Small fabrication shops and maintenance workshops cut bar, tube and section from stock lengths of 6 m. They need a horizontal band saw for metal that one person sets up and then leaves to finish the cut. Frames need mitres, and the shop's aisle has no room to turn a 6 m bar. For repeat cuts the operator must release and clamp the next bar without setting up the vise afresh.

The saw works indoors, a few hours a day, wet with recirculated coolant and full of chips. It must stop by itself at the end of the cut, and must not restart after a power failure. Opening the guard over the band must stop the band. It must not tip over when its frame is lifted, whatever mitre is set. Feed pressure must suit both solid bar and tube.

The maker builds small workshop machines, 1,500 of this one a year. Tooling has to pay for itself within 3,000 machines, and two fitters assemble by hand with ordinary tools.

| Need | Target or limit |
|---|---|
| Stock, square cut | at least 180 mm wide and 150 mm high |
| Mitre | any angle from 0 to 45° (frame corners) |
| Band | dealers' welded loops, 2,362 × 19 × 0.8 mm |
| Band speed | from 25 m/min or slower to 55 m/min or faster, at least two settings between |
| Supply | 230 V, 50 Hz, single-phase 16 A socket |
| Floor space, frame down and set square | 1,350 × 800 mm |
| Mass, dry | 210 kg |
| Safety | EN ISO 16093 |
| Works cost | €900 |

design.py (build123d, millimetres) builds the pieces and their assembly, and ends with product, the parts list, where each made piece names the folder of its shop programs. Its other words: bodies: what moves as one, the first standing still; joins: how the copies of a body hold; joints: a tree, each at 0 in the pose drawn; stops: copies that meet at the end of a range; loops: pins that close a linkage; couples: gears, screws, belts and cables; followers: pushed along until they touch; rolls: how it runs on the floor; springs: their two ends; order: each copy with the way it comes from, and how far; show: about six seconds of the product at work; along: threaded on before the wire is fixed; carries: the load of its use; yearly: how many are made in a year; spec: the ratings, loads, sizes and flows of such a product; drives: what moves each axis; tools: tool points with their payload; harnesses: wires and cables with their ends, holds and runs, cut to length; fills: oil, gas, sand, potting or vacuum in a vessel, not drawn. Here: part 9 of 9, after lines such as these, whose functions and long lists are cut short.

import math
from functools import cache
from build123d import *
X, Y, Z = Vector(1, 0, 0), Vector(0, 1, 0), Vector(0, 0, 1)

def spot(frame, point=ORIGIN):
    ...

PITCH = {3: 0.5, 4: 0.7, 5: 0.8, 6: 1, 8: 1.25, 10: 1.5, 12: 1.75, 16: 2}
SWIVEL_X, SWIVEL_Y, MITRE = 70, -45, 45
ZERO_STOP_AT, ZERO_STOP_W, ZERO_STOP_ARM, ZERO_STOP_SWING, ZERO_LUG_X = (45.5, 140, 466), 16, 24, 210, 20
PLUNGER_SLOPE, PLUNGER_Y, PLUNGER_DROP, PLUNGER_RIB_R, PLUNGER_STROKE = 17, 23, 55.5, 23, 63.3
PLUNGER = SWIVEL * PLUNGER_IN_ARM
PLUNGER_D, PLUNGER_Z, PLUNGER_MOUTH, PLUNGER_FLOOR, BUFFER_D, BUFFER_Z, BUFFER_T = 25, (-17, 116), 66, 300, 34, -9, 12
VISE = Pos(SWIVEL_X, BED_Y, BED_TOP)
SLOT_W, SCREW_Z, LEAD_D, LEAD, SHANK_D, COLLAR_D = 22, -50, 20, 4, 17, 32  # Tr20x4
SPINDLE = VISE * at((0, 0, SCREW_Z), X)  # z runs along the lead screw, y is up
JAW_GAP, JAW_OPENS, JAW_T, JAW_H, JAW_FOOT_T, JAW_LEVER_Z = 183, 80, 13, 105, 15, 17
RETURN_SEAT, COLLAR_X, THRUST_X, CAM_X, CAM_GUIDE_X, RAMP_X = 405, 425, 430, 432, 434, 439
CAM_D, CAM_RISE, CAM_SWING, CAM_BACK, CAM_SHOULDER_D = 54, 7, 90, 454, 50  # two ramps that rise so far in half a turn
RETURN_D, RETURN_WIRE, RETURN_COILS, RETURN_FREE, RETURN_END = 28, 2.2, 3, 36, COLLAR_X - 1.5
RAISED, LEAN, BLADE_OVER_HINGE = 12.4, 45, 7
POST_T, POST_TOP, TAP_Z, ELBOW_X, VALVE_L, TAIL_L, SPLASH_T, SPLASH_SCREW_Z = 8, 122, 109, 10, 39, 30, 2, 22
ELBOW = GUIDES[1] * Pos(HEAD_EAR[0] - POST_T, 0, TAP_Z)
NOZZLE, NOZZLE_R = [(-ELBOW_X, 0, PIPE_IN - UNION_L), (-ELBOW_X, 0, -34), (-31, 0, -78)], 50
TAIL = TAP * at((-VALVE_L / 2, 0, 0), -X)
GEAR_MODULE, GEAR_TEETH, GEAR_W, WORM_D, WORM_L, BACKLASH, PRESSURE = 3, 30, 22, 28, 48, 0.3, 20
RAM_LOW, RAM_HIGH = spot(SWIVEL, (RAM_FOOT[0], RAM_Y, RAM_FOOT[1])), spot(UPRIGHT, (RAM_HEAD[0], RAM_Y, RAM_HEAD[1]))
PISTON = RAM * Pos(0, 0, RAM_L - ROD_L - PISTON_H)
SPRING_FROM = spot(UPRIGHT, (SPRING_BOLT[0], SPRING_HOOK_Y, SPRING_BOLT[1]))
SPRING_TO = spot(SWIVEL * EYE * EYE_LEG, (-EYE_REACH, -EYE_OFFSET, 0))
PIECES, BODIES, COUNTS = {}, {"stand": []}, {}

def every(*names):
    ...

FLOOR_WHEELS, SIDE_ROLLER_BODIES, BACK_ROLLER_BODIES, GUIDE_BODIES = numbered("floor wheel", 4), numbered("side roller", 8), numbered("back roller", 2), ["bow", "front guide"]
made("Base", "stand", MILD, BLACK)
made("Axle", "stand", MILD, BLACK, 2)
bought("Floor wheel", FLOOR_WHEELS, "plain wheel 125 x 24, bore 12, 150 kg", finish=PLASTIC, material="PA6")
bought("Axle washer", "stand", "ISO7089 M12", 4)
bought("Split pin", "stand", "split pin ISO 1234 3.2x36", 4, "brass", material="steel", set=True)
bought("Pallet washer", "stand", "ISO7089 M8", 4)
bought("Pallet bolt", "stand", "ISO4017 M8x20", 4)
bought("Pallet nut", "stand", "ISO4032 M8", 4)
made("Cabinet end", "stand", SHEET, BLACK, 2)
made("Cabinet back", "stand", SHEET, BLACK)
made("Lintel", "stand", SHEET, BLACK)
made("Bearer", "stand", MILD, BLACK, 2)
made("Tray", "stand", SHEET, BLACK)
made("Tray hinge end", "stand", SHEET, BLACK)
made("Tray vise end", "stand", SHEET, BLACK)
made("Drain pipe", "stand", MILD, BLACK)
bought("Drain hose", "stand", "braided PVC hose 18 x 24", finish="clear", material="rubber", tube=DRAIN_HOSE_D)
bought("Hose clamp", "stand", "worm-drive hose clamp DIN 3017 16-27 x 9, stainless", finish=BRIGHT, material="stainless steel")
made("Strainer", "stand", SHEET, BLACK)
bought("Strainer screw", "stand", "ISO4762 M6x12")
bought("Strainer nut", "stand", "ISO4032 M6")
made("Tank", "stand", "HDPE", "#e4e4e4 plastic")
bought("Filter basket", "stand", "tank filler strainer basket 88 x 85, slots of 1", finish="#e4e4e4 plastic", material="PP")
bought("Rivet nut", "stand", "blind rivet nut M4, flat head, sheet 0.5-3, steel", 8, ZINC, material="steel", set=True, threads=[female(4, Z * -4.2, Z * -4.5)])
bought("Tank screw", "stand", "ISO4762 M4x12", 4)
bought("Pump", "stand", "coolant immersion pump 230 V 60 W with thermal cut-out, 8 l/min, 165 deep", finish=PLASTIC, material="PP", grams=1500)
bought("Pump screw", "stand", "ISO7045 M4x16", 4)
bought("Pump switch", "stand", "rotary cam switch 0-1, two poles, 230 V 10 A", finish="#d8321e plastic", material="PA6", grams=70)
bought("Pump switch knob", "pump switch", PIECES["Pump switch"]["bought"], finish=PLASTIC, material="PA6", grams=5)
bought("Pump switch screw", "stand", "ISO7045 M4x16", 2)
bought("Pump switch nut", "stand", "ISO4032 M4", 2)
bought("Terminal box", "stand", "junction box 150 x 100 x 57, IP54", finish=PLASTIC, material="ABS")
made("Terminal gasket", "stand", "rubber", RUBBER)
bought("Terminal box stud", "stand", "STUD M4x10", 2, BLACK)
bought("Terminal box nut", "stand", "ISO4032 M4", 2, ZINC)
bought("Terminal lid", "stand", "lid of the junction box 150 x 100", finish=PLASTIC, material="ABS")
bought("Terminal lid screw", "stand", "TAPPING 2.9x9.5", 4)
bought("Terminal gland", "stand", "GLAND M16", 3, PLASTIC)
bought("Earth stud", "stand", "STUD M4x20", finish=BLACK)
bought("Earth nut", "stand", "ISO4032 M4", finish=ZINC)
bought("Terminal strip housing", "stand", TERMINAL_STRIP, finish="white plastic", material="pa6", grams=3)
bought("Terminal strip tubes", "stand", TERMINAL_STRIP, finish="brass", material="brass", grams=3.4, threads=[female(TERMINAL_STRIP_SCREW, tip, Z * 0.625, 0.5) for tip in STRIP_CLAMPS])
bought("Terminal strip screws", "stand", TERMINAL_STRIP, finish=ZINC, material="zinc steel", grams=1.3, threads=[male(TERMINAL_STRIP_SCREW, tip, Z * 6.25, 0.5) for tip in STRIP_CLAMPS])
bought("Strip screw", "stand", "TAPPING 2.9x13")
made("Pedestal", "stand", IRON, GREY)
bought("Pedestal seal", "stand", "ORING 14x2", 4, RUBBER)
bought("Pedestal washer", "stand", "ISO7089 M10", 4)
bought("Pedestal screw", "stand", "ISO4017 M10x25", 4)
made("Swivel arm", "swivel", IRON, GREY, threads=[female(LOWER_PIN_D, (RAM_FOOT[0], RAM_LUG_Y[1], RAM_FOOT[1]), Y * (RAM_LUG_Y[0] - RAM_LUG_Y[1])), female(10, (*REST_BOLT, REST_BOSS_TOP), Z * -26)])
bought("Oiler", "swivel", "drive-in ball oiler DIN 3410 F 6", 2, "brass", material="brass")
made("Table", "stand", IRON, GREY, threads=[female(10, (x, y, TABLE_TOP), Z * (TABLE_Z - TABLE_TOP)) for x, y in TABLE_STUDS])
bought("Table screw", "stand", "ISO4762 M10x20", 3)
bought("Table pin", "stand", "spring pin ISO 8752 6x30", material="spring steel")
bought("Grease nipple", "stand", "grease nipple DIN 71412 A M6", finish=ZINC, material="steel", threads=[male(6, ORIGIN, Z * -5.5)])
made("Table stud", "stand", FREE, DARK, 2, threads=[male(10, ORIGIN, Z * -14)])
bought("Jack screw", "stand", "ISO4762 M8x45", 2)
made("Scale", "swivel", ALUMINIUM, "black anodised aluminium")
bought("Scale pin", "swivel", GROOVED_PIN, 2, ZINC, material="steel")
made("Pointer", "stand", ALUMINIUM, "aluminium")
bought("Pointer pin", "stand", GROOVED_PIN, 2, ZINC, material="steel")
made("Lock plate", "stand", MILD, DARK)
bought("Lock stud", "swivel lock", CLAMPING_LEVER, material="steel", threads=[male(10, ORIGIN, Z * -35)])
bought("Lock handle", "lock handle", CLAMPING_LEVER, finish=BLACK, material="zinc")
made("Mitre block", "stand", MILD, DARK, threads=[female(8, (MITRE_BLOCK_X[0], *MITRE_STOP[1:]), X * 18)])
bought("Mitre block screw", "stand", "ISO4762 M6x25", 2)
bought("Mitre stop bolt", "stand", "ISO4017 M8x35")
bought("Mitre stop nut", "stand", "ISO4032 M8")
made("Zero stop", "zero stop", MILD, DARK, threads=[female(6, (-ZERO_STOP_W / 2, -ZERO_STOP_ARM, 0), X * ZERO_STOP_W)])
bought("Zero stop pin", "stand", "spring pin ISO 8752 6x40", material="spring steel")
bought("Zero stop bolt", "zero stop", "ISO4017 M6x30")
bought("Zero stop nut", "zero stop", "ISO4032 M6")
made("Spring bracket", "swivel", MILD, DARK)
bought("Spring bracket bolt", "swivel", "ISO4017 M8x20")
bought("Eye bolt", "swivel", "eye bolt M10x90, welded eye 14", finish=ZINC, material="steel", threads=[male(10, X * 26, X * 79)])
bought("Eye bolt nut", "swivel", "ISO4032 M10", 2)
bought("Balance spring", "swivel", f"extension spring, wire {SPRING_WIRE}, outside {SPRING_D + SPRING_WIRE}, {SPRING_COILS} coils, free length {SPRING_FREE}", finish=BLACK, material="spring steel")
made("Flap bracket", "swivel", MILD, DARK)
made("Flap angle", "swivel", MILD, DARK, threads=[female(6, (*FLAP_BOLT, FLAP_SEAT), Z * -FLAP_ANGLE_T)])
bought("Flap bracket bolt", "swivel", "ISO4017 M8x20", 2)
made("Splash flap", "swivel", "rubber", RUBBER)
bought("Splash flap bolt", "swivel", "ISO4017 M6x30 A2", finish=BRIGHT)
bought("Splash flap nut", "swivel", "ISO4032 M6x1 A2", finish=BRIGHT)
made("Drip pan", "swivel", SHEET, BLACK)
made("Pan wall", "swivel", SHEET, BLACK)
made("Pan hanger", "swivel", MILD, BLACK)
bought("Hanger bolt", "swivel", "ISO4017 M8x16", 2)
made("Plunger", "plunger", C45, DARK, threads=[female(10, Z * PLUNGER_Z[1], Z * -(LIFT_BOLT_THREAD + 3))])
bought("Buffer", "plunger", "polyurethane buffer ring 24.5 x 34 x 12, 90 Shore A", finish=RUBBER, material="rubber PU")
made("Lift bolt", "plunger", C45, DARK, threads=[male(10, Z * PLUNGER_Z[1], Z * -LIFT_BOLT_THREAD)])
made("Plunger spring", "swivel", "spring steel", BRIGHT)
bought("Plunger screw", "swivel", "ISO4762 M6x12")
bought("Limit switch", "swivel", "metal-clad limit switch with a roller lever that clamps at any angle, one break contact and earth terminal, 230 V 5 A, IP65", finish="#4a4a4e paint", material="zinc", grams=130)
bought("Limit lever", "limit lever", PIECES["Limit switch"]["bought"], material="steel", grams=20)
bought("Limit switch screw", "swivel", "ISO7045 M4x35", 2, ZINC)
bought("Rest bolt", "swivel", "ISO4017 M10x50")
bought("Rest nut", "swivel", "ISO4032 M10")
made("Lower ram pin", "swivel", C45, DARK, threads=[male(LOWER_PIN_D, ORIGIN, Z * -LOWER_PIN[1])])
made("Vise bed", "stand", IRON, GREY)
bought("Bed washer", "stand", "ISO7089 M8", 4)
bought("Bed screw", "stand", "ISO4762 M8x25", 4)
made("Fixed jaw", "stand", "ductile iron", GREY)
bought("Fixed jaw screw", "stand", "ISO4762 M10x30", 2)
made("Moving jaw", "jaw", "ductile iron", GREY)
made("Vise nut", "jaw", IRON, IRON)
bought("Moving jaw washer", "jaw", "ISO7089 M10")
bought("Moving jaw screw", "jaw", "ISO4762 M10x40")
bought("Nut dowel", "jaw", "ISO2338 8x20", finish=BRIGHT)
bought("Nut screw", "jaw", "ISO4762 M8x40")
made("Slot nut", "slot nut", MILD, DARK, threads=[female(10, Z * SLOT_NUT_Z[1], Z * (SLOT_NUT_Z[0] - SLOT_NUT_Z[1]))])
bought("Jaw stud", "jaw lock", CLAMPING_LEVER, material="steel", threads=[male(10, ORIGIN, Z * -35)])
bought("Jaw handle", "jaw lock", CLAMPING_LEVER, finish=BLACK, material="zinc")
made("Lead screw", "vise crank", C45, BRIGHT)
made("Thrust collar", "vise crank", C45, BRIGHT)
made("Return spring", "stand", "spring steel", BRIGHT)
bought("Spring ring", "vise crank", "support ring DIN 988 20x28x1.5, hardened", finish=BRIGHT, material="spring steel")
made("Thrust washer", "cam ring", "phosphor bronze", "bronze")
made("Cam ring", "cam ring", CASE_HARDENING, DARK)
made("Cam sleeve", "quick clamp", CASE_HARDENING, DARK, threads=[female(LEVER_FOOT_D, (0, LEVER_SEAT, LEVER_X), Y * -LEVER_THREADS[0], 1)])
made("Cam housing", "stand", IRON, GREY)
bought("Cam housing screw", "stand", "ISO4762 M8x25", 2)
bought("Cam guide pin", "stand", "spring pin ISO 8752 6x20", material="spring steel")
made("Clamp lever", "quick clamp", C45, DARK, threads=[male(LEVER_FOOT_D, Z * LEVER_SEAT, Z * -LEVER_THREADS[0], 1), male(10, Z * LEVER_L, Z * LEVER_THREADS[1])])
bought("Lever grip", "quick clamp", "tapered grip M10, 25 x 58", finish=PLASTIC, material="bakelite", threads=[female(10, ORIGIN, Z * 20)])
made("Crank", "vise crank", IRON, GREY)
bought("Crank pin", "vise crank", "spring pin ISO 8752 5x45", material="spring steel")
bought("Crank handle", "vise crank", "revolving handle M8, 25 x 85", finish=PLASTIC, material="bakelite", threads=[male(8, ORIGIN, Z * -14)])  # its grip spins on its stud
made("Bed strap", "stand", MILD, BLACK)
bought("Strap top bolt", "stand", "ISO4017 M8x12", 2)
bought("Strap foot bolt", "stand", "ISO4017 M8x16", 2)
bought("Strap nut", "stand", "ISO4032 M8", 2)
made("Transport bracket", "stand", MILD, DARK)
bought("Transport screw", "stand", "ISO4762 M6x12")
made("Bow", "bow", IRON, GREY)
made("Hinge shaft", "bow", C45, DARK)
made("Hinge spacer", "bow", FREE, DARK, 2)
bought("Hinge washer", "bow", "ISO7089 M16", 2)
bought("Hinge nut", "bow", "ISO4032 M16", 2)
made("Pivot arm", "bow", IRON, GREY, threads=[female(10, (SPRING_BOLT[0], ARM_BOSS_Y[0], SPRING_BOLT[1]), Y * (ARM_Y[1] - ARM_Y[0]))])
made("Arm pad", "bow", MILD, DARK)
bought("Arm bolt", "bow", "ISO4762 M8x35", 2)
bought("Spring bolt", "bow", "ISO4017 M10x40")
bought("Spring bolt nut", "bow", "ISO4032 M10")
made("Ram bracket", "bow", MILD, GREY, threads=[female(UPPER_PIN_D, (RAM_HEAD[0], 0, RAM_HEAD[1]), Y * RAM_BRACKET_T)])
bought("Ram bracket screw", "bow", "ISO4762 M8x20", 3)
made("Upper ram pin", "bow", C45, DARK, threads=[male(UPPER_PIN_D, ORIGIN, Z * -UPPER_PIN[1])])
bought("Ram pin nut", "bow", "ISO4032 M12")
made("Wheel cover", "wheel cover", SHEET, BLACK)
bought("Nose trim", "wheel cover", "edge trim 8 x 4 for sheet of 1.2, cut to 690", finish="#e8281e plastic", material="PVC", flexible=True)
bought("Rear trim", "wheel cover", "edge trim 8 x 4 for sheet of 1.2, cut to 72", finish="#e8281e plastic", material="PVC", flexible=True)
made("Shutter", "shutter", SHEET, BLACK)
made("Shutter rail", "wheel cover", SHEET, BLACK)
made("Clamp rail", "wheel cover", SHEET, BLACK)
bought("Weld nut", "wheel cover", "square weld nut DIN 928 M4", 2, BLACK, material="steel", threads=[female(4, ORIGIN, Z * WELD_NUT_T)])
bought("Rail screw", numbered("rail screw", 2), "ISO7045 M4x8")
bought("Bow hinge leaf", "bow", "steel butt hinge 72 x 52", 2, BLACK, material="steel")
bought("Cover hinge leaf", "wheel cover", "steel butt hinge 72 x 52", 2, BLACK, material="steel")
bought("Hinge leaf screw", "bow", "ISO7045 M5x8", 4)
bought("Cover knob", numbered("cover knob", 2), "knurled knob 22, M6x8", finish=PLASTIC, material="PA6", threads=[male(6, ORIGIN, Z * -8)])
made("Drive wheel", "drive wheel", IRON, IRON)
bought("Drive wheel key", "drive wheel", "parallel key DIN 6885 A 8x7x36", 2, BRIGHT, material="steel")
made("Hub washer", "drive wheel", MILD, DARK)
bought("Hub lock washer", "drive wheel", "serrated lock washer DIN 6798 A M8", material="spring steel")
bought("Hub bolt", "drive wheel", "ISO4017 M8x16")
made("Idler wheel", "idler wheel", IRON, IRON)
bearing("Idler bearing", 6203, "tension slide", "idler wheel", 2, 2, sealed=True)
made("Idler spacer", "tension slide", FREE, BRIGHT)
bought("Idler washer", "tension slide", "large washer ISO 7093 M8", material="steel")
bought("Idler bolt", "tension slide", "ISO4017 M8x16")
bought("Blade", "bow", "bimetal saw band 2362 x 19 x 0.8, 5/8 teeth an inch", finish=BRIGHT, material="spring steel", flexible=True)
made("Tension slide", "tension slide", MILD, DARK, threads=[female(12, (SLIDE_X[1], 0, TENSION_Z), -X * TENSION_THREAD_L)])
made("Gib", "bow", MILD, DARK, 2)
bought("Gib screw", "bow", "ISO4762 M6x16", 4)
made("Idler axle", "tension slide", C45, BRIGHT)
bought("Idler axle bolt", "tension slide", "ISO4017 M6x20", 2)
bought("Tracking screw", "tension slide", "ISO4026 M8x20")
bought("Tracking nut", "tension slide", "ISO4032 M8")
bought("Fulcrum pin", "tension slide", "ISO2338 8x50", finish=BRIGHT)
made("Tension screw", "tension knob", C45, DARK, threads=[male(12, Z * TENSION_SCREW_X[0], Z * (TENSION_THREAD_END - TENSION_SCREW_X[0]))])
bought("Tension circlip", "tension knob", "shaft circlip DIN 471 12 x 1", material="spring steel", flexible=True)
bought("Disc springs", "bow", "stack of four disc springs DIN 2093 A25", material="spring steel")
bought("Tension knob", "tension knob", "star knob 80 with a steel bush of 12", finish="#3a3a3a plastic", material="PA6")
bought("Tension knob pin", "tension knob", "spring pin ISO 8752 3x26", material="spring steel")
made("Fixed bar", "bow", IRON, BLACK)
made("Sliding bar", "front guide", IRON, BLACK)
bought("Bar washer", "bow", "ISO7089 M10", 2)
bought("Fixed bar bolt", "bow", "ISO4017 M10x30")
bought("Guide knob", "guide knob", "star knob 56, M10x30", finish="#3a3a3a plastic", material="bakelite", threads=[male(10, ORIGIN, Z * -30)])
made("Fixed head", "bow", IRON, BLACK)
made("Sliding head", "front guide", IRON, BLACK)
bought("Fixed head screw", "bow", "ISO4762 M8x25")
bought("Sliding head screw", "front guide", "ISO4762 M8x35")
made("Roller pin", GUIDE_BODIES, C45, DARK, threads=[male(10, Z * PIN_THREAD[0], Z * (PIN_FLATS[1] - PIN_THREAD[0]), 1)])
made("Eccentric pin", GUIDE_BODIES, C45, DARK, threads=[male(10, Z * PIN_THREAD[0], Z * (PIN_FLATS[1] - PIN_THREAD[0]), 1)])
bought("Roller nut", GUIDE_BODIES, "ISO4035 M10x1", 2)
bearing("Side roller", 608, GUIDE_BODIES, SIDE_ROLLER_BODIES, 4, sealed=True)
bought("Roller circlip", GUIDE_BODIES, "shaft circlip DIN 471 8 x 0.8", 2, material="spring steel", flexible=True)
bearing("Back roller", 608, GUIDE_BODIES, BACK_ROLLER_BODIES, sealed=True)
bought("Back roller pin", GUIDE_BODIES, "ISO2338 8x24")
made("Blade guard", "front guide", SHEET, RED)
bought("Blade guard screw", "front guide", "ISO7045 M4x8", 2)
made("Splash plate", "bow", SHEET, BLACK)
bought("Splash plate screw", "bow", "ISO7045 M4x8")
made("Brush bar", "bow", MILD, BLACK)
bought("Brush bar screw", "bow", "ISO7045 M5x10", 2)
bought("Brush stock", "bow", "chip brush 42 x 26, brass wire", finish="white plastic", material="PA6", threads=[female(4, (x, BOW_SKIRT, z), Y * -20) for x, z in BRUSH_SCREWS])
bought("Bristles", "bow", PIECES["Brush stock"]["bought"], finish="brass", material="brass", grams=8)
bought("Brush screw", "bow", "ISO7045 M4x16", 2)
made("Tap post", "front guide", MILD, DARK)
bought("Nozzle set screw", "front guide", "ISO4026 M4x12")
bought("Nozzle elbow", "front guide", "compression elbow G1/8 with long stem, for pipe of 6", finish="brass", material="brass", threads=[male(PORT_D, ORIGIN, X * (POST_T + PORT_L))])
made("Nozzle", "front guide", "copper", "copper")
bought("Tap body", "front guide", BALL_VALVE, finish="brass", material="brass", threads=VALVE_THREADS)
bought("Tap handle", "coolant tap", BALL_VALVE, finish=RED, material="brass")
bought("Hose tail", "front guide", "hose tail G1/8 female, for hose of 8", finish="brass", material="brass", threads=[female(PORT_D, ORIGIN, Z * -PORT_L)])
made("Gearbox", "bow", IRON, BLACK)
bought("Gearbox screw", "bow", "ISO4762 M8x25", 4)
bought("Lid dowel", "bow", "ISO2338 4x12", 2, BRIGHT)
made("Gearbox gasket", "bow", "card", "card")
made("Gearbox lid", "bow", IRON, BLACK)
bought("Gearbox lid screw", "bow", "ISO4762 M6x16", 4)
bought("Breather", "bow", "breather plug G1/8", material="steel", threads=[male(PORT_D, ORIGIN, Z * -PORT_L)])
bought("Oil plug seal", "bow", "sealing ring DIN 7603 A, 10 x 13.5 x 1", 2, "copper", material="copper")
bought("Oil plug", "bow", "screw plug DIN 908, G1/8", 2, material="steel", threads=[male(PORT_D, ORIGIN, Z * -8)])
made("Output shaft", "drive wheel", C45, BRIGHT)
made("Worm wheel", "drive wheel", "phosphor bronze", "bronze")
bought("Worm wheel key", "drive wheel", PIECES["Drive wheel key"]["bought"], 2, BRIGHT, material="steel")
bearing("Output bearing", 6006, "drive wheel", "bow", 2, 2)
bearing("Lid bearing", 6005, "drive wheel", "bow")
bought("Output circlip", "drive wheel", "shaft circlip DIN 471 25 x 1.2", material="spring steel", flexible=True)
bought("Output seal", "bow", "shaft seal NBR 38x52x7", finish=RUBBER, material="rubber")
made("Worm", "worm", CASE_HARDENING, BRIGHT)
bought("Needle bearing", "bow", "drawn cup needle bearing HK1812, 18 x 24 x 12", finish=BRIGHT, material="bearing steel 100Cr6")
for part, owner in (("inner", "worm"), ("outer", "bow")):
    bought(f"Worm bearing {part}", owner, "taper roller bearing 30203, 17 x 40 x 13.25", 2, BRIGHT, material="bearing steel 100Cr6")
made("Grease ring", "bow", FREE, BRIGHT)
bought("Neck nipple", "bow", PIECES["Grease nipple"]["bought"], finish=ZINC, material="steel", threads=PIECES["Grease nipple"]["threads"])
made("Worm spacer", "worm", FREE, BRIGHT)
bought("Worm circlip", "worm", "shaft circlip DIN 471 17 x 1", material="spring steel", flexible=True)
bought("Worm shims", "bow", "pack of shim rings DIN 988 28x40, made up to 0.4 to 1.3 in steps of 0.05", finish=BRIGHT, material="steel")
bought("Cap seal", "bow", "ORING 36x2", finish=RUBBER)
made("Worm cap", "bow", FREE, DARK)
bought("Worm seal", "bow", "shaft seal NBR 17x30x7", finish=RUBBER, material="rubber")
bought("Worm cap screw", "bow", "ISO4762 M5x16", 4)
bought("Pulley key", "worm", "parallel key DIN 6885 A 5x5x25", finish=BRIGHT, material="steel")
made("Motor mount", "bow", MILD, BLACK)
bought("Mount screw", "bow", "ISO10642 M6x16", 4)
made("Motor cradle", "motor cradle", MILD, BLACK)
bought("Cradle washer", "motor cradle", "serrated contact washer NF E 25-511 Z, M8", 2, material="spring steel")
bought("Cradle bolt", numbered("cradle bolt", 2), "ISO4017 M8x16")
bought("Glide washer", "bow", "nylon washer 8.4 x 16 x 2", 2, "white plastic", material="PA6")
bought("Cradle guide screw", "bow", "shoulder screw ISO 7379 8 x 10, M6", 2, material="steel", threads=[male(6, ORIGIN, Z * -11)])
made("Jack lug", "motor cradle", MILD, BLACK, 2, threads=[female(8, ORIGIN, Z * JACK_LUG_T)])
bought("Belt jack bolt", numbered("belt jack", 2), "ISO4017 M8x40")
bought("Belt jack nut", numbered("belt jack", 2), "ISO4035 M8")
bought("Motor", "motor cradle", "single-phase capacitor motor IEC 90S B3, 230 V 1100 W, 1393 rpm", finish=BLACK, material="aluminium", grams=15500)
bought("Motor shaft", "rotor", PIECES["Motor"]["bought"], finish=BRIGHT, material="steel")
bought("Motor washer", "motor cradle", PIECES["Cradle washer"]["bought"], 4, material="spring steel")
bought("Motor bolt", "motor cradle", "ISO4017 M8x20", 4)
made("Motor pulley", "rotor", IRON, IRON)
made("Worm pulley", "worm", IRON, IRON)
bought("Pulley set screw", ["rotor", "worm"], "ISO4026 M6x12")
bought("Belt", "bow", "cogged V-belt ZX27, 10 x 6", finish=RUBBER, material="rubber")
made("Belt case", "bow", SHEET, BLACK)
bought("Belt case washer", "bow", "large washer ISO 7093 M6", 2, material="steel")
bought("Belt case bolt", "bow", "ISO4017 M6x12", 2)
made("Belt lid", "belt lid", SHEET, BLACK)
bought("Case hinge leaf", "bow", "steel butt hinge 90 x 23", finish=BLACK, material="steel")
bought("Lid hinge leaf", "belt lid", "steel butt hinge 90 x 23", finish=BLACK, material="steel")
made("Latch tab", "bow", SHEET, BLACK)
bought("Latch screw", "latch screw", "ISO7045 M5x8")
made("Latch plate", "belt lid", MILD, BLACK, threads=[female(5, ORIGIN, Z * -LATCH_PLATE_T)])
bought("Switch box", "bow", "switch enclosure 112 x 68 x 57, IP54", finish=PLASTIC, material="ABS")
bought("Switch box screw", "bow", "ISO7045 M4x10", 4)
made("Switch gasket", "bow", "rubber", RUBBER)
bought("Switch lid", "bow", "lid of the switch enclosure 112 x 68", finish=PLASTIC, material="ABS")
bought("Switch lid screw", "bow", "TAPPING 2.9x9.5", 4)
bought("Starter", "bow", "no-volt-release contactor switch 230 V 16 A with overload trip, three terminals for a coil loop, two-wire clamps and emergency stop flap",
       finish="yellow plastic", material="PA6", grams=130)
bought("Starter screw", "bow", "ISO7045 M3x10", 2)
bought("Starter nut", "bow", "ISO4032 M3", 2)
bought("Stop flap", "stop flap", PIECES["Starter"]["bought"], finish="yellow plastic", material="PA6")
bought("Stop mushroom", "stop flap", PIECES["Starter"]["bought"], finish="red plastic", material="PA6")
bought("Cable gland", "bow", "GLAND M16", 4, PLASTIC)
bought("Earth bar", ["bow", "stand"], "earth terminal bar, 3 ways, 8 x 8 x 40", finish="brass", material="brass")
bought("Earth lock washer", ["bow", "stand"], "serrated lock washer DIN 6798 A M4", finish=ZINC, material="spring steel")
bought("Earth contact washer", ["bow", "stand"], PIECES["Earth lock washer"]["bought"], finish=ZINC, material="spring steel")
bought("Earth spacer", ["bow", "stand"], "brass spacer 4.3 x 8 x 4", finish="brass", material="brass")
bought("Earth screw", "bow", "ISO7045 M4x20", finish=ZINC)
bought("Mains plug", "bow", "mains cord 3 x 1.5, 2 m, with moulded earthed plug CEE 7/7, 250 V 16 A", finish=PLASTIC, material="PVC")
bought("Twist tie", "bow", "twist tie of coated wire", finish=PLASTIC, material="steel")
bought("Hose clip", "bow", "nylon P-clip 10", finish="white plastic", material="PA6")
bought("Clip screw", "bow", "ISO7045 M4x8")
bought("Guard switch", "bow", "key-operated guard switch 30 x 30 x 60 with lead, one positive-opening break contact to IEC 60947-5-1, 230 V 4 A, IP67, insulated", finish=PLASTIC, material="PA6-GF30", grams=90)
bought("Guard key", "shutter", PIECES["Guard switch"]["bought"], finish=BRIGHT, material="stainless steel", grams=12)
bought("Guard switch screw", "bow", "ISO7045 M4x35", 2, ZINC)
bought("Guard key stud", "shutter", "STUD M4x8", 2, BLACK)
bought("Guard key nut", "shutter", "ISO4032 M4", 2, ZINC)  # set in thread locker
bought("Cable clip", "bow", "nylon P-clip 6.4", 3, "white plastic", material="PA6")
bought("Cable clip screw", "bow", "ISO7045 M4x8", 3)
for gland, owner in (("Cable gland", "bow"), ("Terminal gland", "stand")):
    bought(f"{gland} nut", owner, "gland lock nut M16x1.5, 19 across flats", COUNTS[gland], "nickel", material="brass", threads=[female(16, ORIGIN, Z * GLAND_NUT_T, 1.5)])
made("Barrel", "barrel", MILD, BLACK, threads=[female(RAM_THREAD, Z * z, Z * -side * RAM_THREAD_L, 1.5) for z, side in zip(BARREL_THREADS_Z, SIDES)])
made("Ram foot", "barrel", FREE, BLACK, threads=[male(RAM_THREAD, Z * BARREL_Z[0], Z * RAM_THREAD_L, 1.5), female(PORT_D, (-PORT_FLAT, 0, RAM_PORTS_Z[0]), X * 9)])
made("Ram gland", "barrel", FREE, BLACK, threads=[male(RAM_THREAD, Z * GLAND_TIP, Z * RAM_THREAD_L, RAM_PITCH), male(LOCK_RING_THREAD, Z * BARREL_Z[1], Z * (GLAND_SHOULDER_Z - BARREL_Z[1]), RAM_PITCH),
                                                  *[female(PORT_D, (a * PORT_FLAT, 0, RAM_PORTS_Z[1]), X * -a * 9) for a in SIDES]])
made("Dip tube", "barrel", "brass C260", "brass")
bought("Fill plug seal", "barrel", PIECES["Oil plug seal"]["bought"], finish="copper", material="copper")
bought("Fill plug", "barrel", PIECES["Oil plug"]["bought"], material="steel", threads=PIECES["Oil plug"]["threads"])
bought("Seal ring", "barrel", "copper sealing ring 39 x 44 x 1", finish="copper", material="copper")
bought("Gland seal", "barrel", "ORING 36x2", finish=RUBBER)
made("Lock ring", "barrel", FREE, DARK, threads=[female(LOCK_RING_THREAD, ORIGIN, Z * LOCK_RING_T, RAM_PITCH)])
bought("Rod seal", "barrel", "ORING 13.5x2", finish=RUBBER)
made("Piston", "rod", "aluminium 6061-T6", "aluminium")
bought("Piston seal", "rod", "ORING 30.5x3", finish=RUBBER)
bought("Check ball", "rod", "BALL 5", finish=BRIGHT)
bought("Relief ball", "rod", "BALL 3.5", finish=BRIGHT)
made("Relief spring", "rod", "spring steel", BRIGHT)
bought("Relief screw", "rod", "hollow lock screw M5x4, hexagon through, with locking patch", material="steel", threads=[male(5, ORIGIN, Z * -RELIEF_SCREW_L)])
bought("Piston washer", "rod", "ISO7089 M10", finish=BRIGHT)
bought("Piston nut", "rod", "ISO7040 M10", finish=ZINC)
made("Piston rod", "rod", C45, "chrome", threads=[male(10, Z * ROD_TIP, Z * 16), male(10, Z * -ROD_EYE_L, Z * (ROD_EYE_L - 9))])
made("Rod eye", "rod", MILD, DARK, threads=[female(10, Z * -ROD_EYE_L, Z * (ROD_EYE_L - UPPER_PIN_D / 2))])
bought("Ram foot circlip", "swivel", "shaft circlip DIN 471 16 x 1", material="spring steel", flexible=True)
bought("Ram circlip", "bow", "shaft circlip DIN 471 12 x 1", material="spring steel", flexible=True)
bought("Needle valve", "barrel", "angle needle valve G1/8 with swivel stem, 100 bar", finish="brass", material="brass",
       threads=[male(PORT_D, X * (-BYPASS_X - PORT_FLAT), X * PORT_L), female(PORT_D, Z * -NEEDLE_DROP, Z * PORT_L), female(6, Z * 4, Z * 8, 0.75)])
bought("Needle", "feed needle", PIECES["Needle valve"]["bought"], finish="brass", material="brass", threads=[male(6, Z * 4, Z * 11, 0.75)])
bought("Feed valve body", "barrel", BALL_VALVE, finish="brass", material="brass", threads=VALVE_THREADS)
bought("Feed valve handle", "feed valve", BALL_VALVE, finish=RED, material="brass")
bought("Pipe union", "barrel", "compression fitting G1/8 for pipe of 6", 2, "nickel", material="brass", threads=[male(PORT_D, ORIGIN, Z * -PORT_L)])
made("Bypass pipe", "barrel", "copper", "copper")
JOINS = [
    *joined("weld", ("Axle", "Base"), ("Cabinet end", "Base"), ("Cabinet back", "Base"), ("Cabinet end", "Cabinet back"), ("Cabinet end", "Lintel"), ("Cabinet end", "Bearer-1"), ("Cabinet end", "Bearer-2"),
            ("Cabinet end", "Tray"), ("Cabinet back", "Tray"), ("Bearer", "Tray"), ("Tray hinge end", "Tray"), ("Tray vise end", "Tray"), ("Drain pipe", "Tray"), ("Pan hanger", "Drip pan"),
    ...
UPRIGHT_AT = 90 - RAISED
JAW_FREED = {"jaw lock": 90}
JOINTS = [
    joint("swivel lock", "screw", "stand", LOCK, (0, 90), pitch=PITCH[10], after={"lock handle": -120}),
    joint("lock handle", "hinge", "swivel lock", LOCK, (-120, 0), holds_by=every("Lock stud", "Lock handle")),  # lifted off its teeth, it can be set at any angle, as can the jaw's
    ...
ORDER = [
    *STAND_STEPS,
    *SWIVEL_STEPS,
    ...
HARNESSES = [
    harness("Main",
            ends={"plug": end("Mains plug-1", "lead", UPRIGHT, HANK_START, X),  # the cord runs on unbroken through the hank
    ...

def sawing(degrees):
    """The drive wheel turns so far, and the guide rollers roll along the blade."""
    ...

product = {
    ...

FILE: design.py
    "pieces": PIECES,
    "bodies": BODIES,
    "joins": JOINS,
    "joints": JOINTS,
    "stops": [
        {"joint": "swivel", "at": 0, "between": every("Swivel arm", "Zero stop bolt")},
        {"joint": "swivel", "at": MITRE, "between": every("Swivel arm", "Mitre stop bolt")},
        {"joint": "bow", "at": -RAISED, "between": every("Bow", "Rest bolt")},
        {"joint": "bow", "at": UPRIGHT_AT, "between": every("Bow", "Plunger")},
        {"joint": "plunger", "at": 0, "between": every("Plunger", "Plunger screw")},
        {"joint": "plunger", "at": PLUNGER_STROKE, "between": every("Buffer", "Swivel arm")},
        {"joint": "quick clamp", "at": CAM_SWING, "between": every("Clamp lever", "Cam housing")},
        {"joint": "cam ring", "at": 0, "between": every("Cam ring", "Cam housing")},
    ],
    "loops": [{"between": ["rod", "bow"], "at": list(RAM_HIGH), "axis": list(Y)}],
    "couples": [
        {"follows": "worm", "drive": "drive wheel", "ratio": GEAR_TEETH, "between": every("Worm", "Worm wheel")},
        {"follows": "rotor", "drive": "worm", "between": every("Motor pulley", "Worm pulley"), "belt": "Belt-1"},
        {"follows": "idler wheel", "drive": "drive wheel", "between": every("Idler wheel", "Drive wheel"), "belt": "Blade-1"},
        {"follows": "jaw", "drive": "vise crank", "ratio": LEAD / 360, "left": True, "between": every("Vise nut", "Lead screw")},
        {"follows": "tension slide", "drive": "tension knob", "ratio": -PITCH[12] / 360, "between": every("Tension slide", "Tension screw")},
    ],
    "followers": [
        {"joint": "cam ring", "between": every("Cam ring", "Cam sleeve"), "toward": 1},
        {"joint": "slot nut", "between": every("Jaw stud", "Moving jaw"), "toward": -1},
        {"joint": "limit lever", "between": every("Limit lever", "Pivot arm"), "toward": 1},
        {"joint": "plunger", "between": every("Plunger", "Bow"), "toward": -1},
    ],
    "springs": [
        {"copy": "Balance spring-1", "from": ["swivel", list(SPRING_TO)], "to": ["bow", list(SPRING_FROM)]},
        {"copy": "Plunger spring-1", "from": ["swivel", list(spot(PLUNGER, Z * PLUNGER_FLOOR))], "to": ["plunger", list(spot(PLUNGER, Z * PLUNGER_Z[1]))]},
        {"copy": "Return spring-1", "from": ["stand", list(spot(SPINDLE, Z * RETURN_SEAT))], "to": ["vise crank", list(spot(SPINDLE, Z * RETURN_END))]},
    ],
    "rolls": {"along": list(X), "wheels": [[name, copy] for name, copy in zip(FLOOR_WHEELS, every("Floor wheel"))]},
    # 7.5 Nm at 1393 rpm, through the belt step 70 : 90 and the worm 30 : 1, whose efficiency is 0.66
    "drives": [{"joint": "drive wheel", "by": every("Motor", "Motor shaft"), "rated": 190, "peak": 340, "speed": 217}],
    "tools": [{"on": "Vise bed-1", "at": list(spot(VISE, (JAW_GAP / 2, 0, 0))), "payload_kg": 60}],
    "carries": [{"on": ["Vise bed-1"], "newtons": 600}],
    # The coolant is water with 5 % of soluble oil against rust
    "fills": [{"in": "Tank-1", "of": "water", "litres": 9}, {"in": "Gearbox-1", "of": "mineral oil", "litres": 0.17}, {"in": "Barrel-1", "of": "mineral oil", "litres": 0.12}],
    "harnesses": HARNESSES,
    "order": ORDER,
    "show": [
        {"move": JAW_FREED, "seconds": 0.3},
        {"move": {"vise crank": -1440, "bow": 12}, "seconds": 1},
        {"move": {"quick clamp": CAM_SWING, "feed valve": -90}, "seconds": 0.5},
        {"move": {"bow": -RAISED, **sawing(430)}, "seconds": 2, "steady": True},
        {"move": {"bow": UPRIGHT_AT}, "seconds": 1.2},
        {"move": {"bow": 15, "zero stop": ZERO_STOP_SWING, "lock handle": -120}, "seconds": 1},
        {"move": {"swivel lock": 90}, "seconds": 0.2},
        {"move": {"swivel": MITRE}, "seconds": 1},
        {"move": {"swivel lock": 0}, "seconds": 0.2},
        {"move": {"bow": -RAISED, **sawing(860)}, "seconds": 2, "steady": True},
    ],
    "spec": {
        "size": [1210, 650, None], "grams": 186000, "volts": 230, "watts": 1160,
        "mates": [["Motor cradle-1", "IEC 90S base"], ["Motor pulley-1", "keyed hub 24"], ["Worm pulley-1", "keyed hub 17"], ["Drive wheel-1", "keyed hub 30"], ["Ram foot-1", "G1/8 port"], ["Ram gland-1", "G1/8 port"]],
        "work": [{"drive": "quick clamp", "by": "hand", "out": "cam ring", "travel": 2, "newtons": 4000},
                 {"drive": "vise crank", "by": "hand", "out": "jaw", "travel": 209, "newtons": 1000}],
        "flows": [{"of": "water", "bar": 0.2, "in": list(spot(TAIL, Z * (TAIL_L - 2))), "out": list(spot(ELBOW, NOZZLE[-1])), "open": {"coolant tap": 0}, "shut": {"coolant tap": 90}, "bore": 3},
                  {"of": "oil", "bar": 25, "in": list(spot(PISTON, Z * -20)), "out": list(spot(PISTON, (12, 0, 40))), "open": {"feed valve": -90, "feed needle": 1440}, "shut": {"feed valve": 0}}],
        "loads": [{"in": "Barrel-1", "bar": 30}, {"joint": "drive wheel", "newton_metres": 190}, {"on": "Fixed jaw-1", "newtons": 4000, "way": list(-X), "at": list(spot(VISE, (0, 20, 89)))}],
    },
}
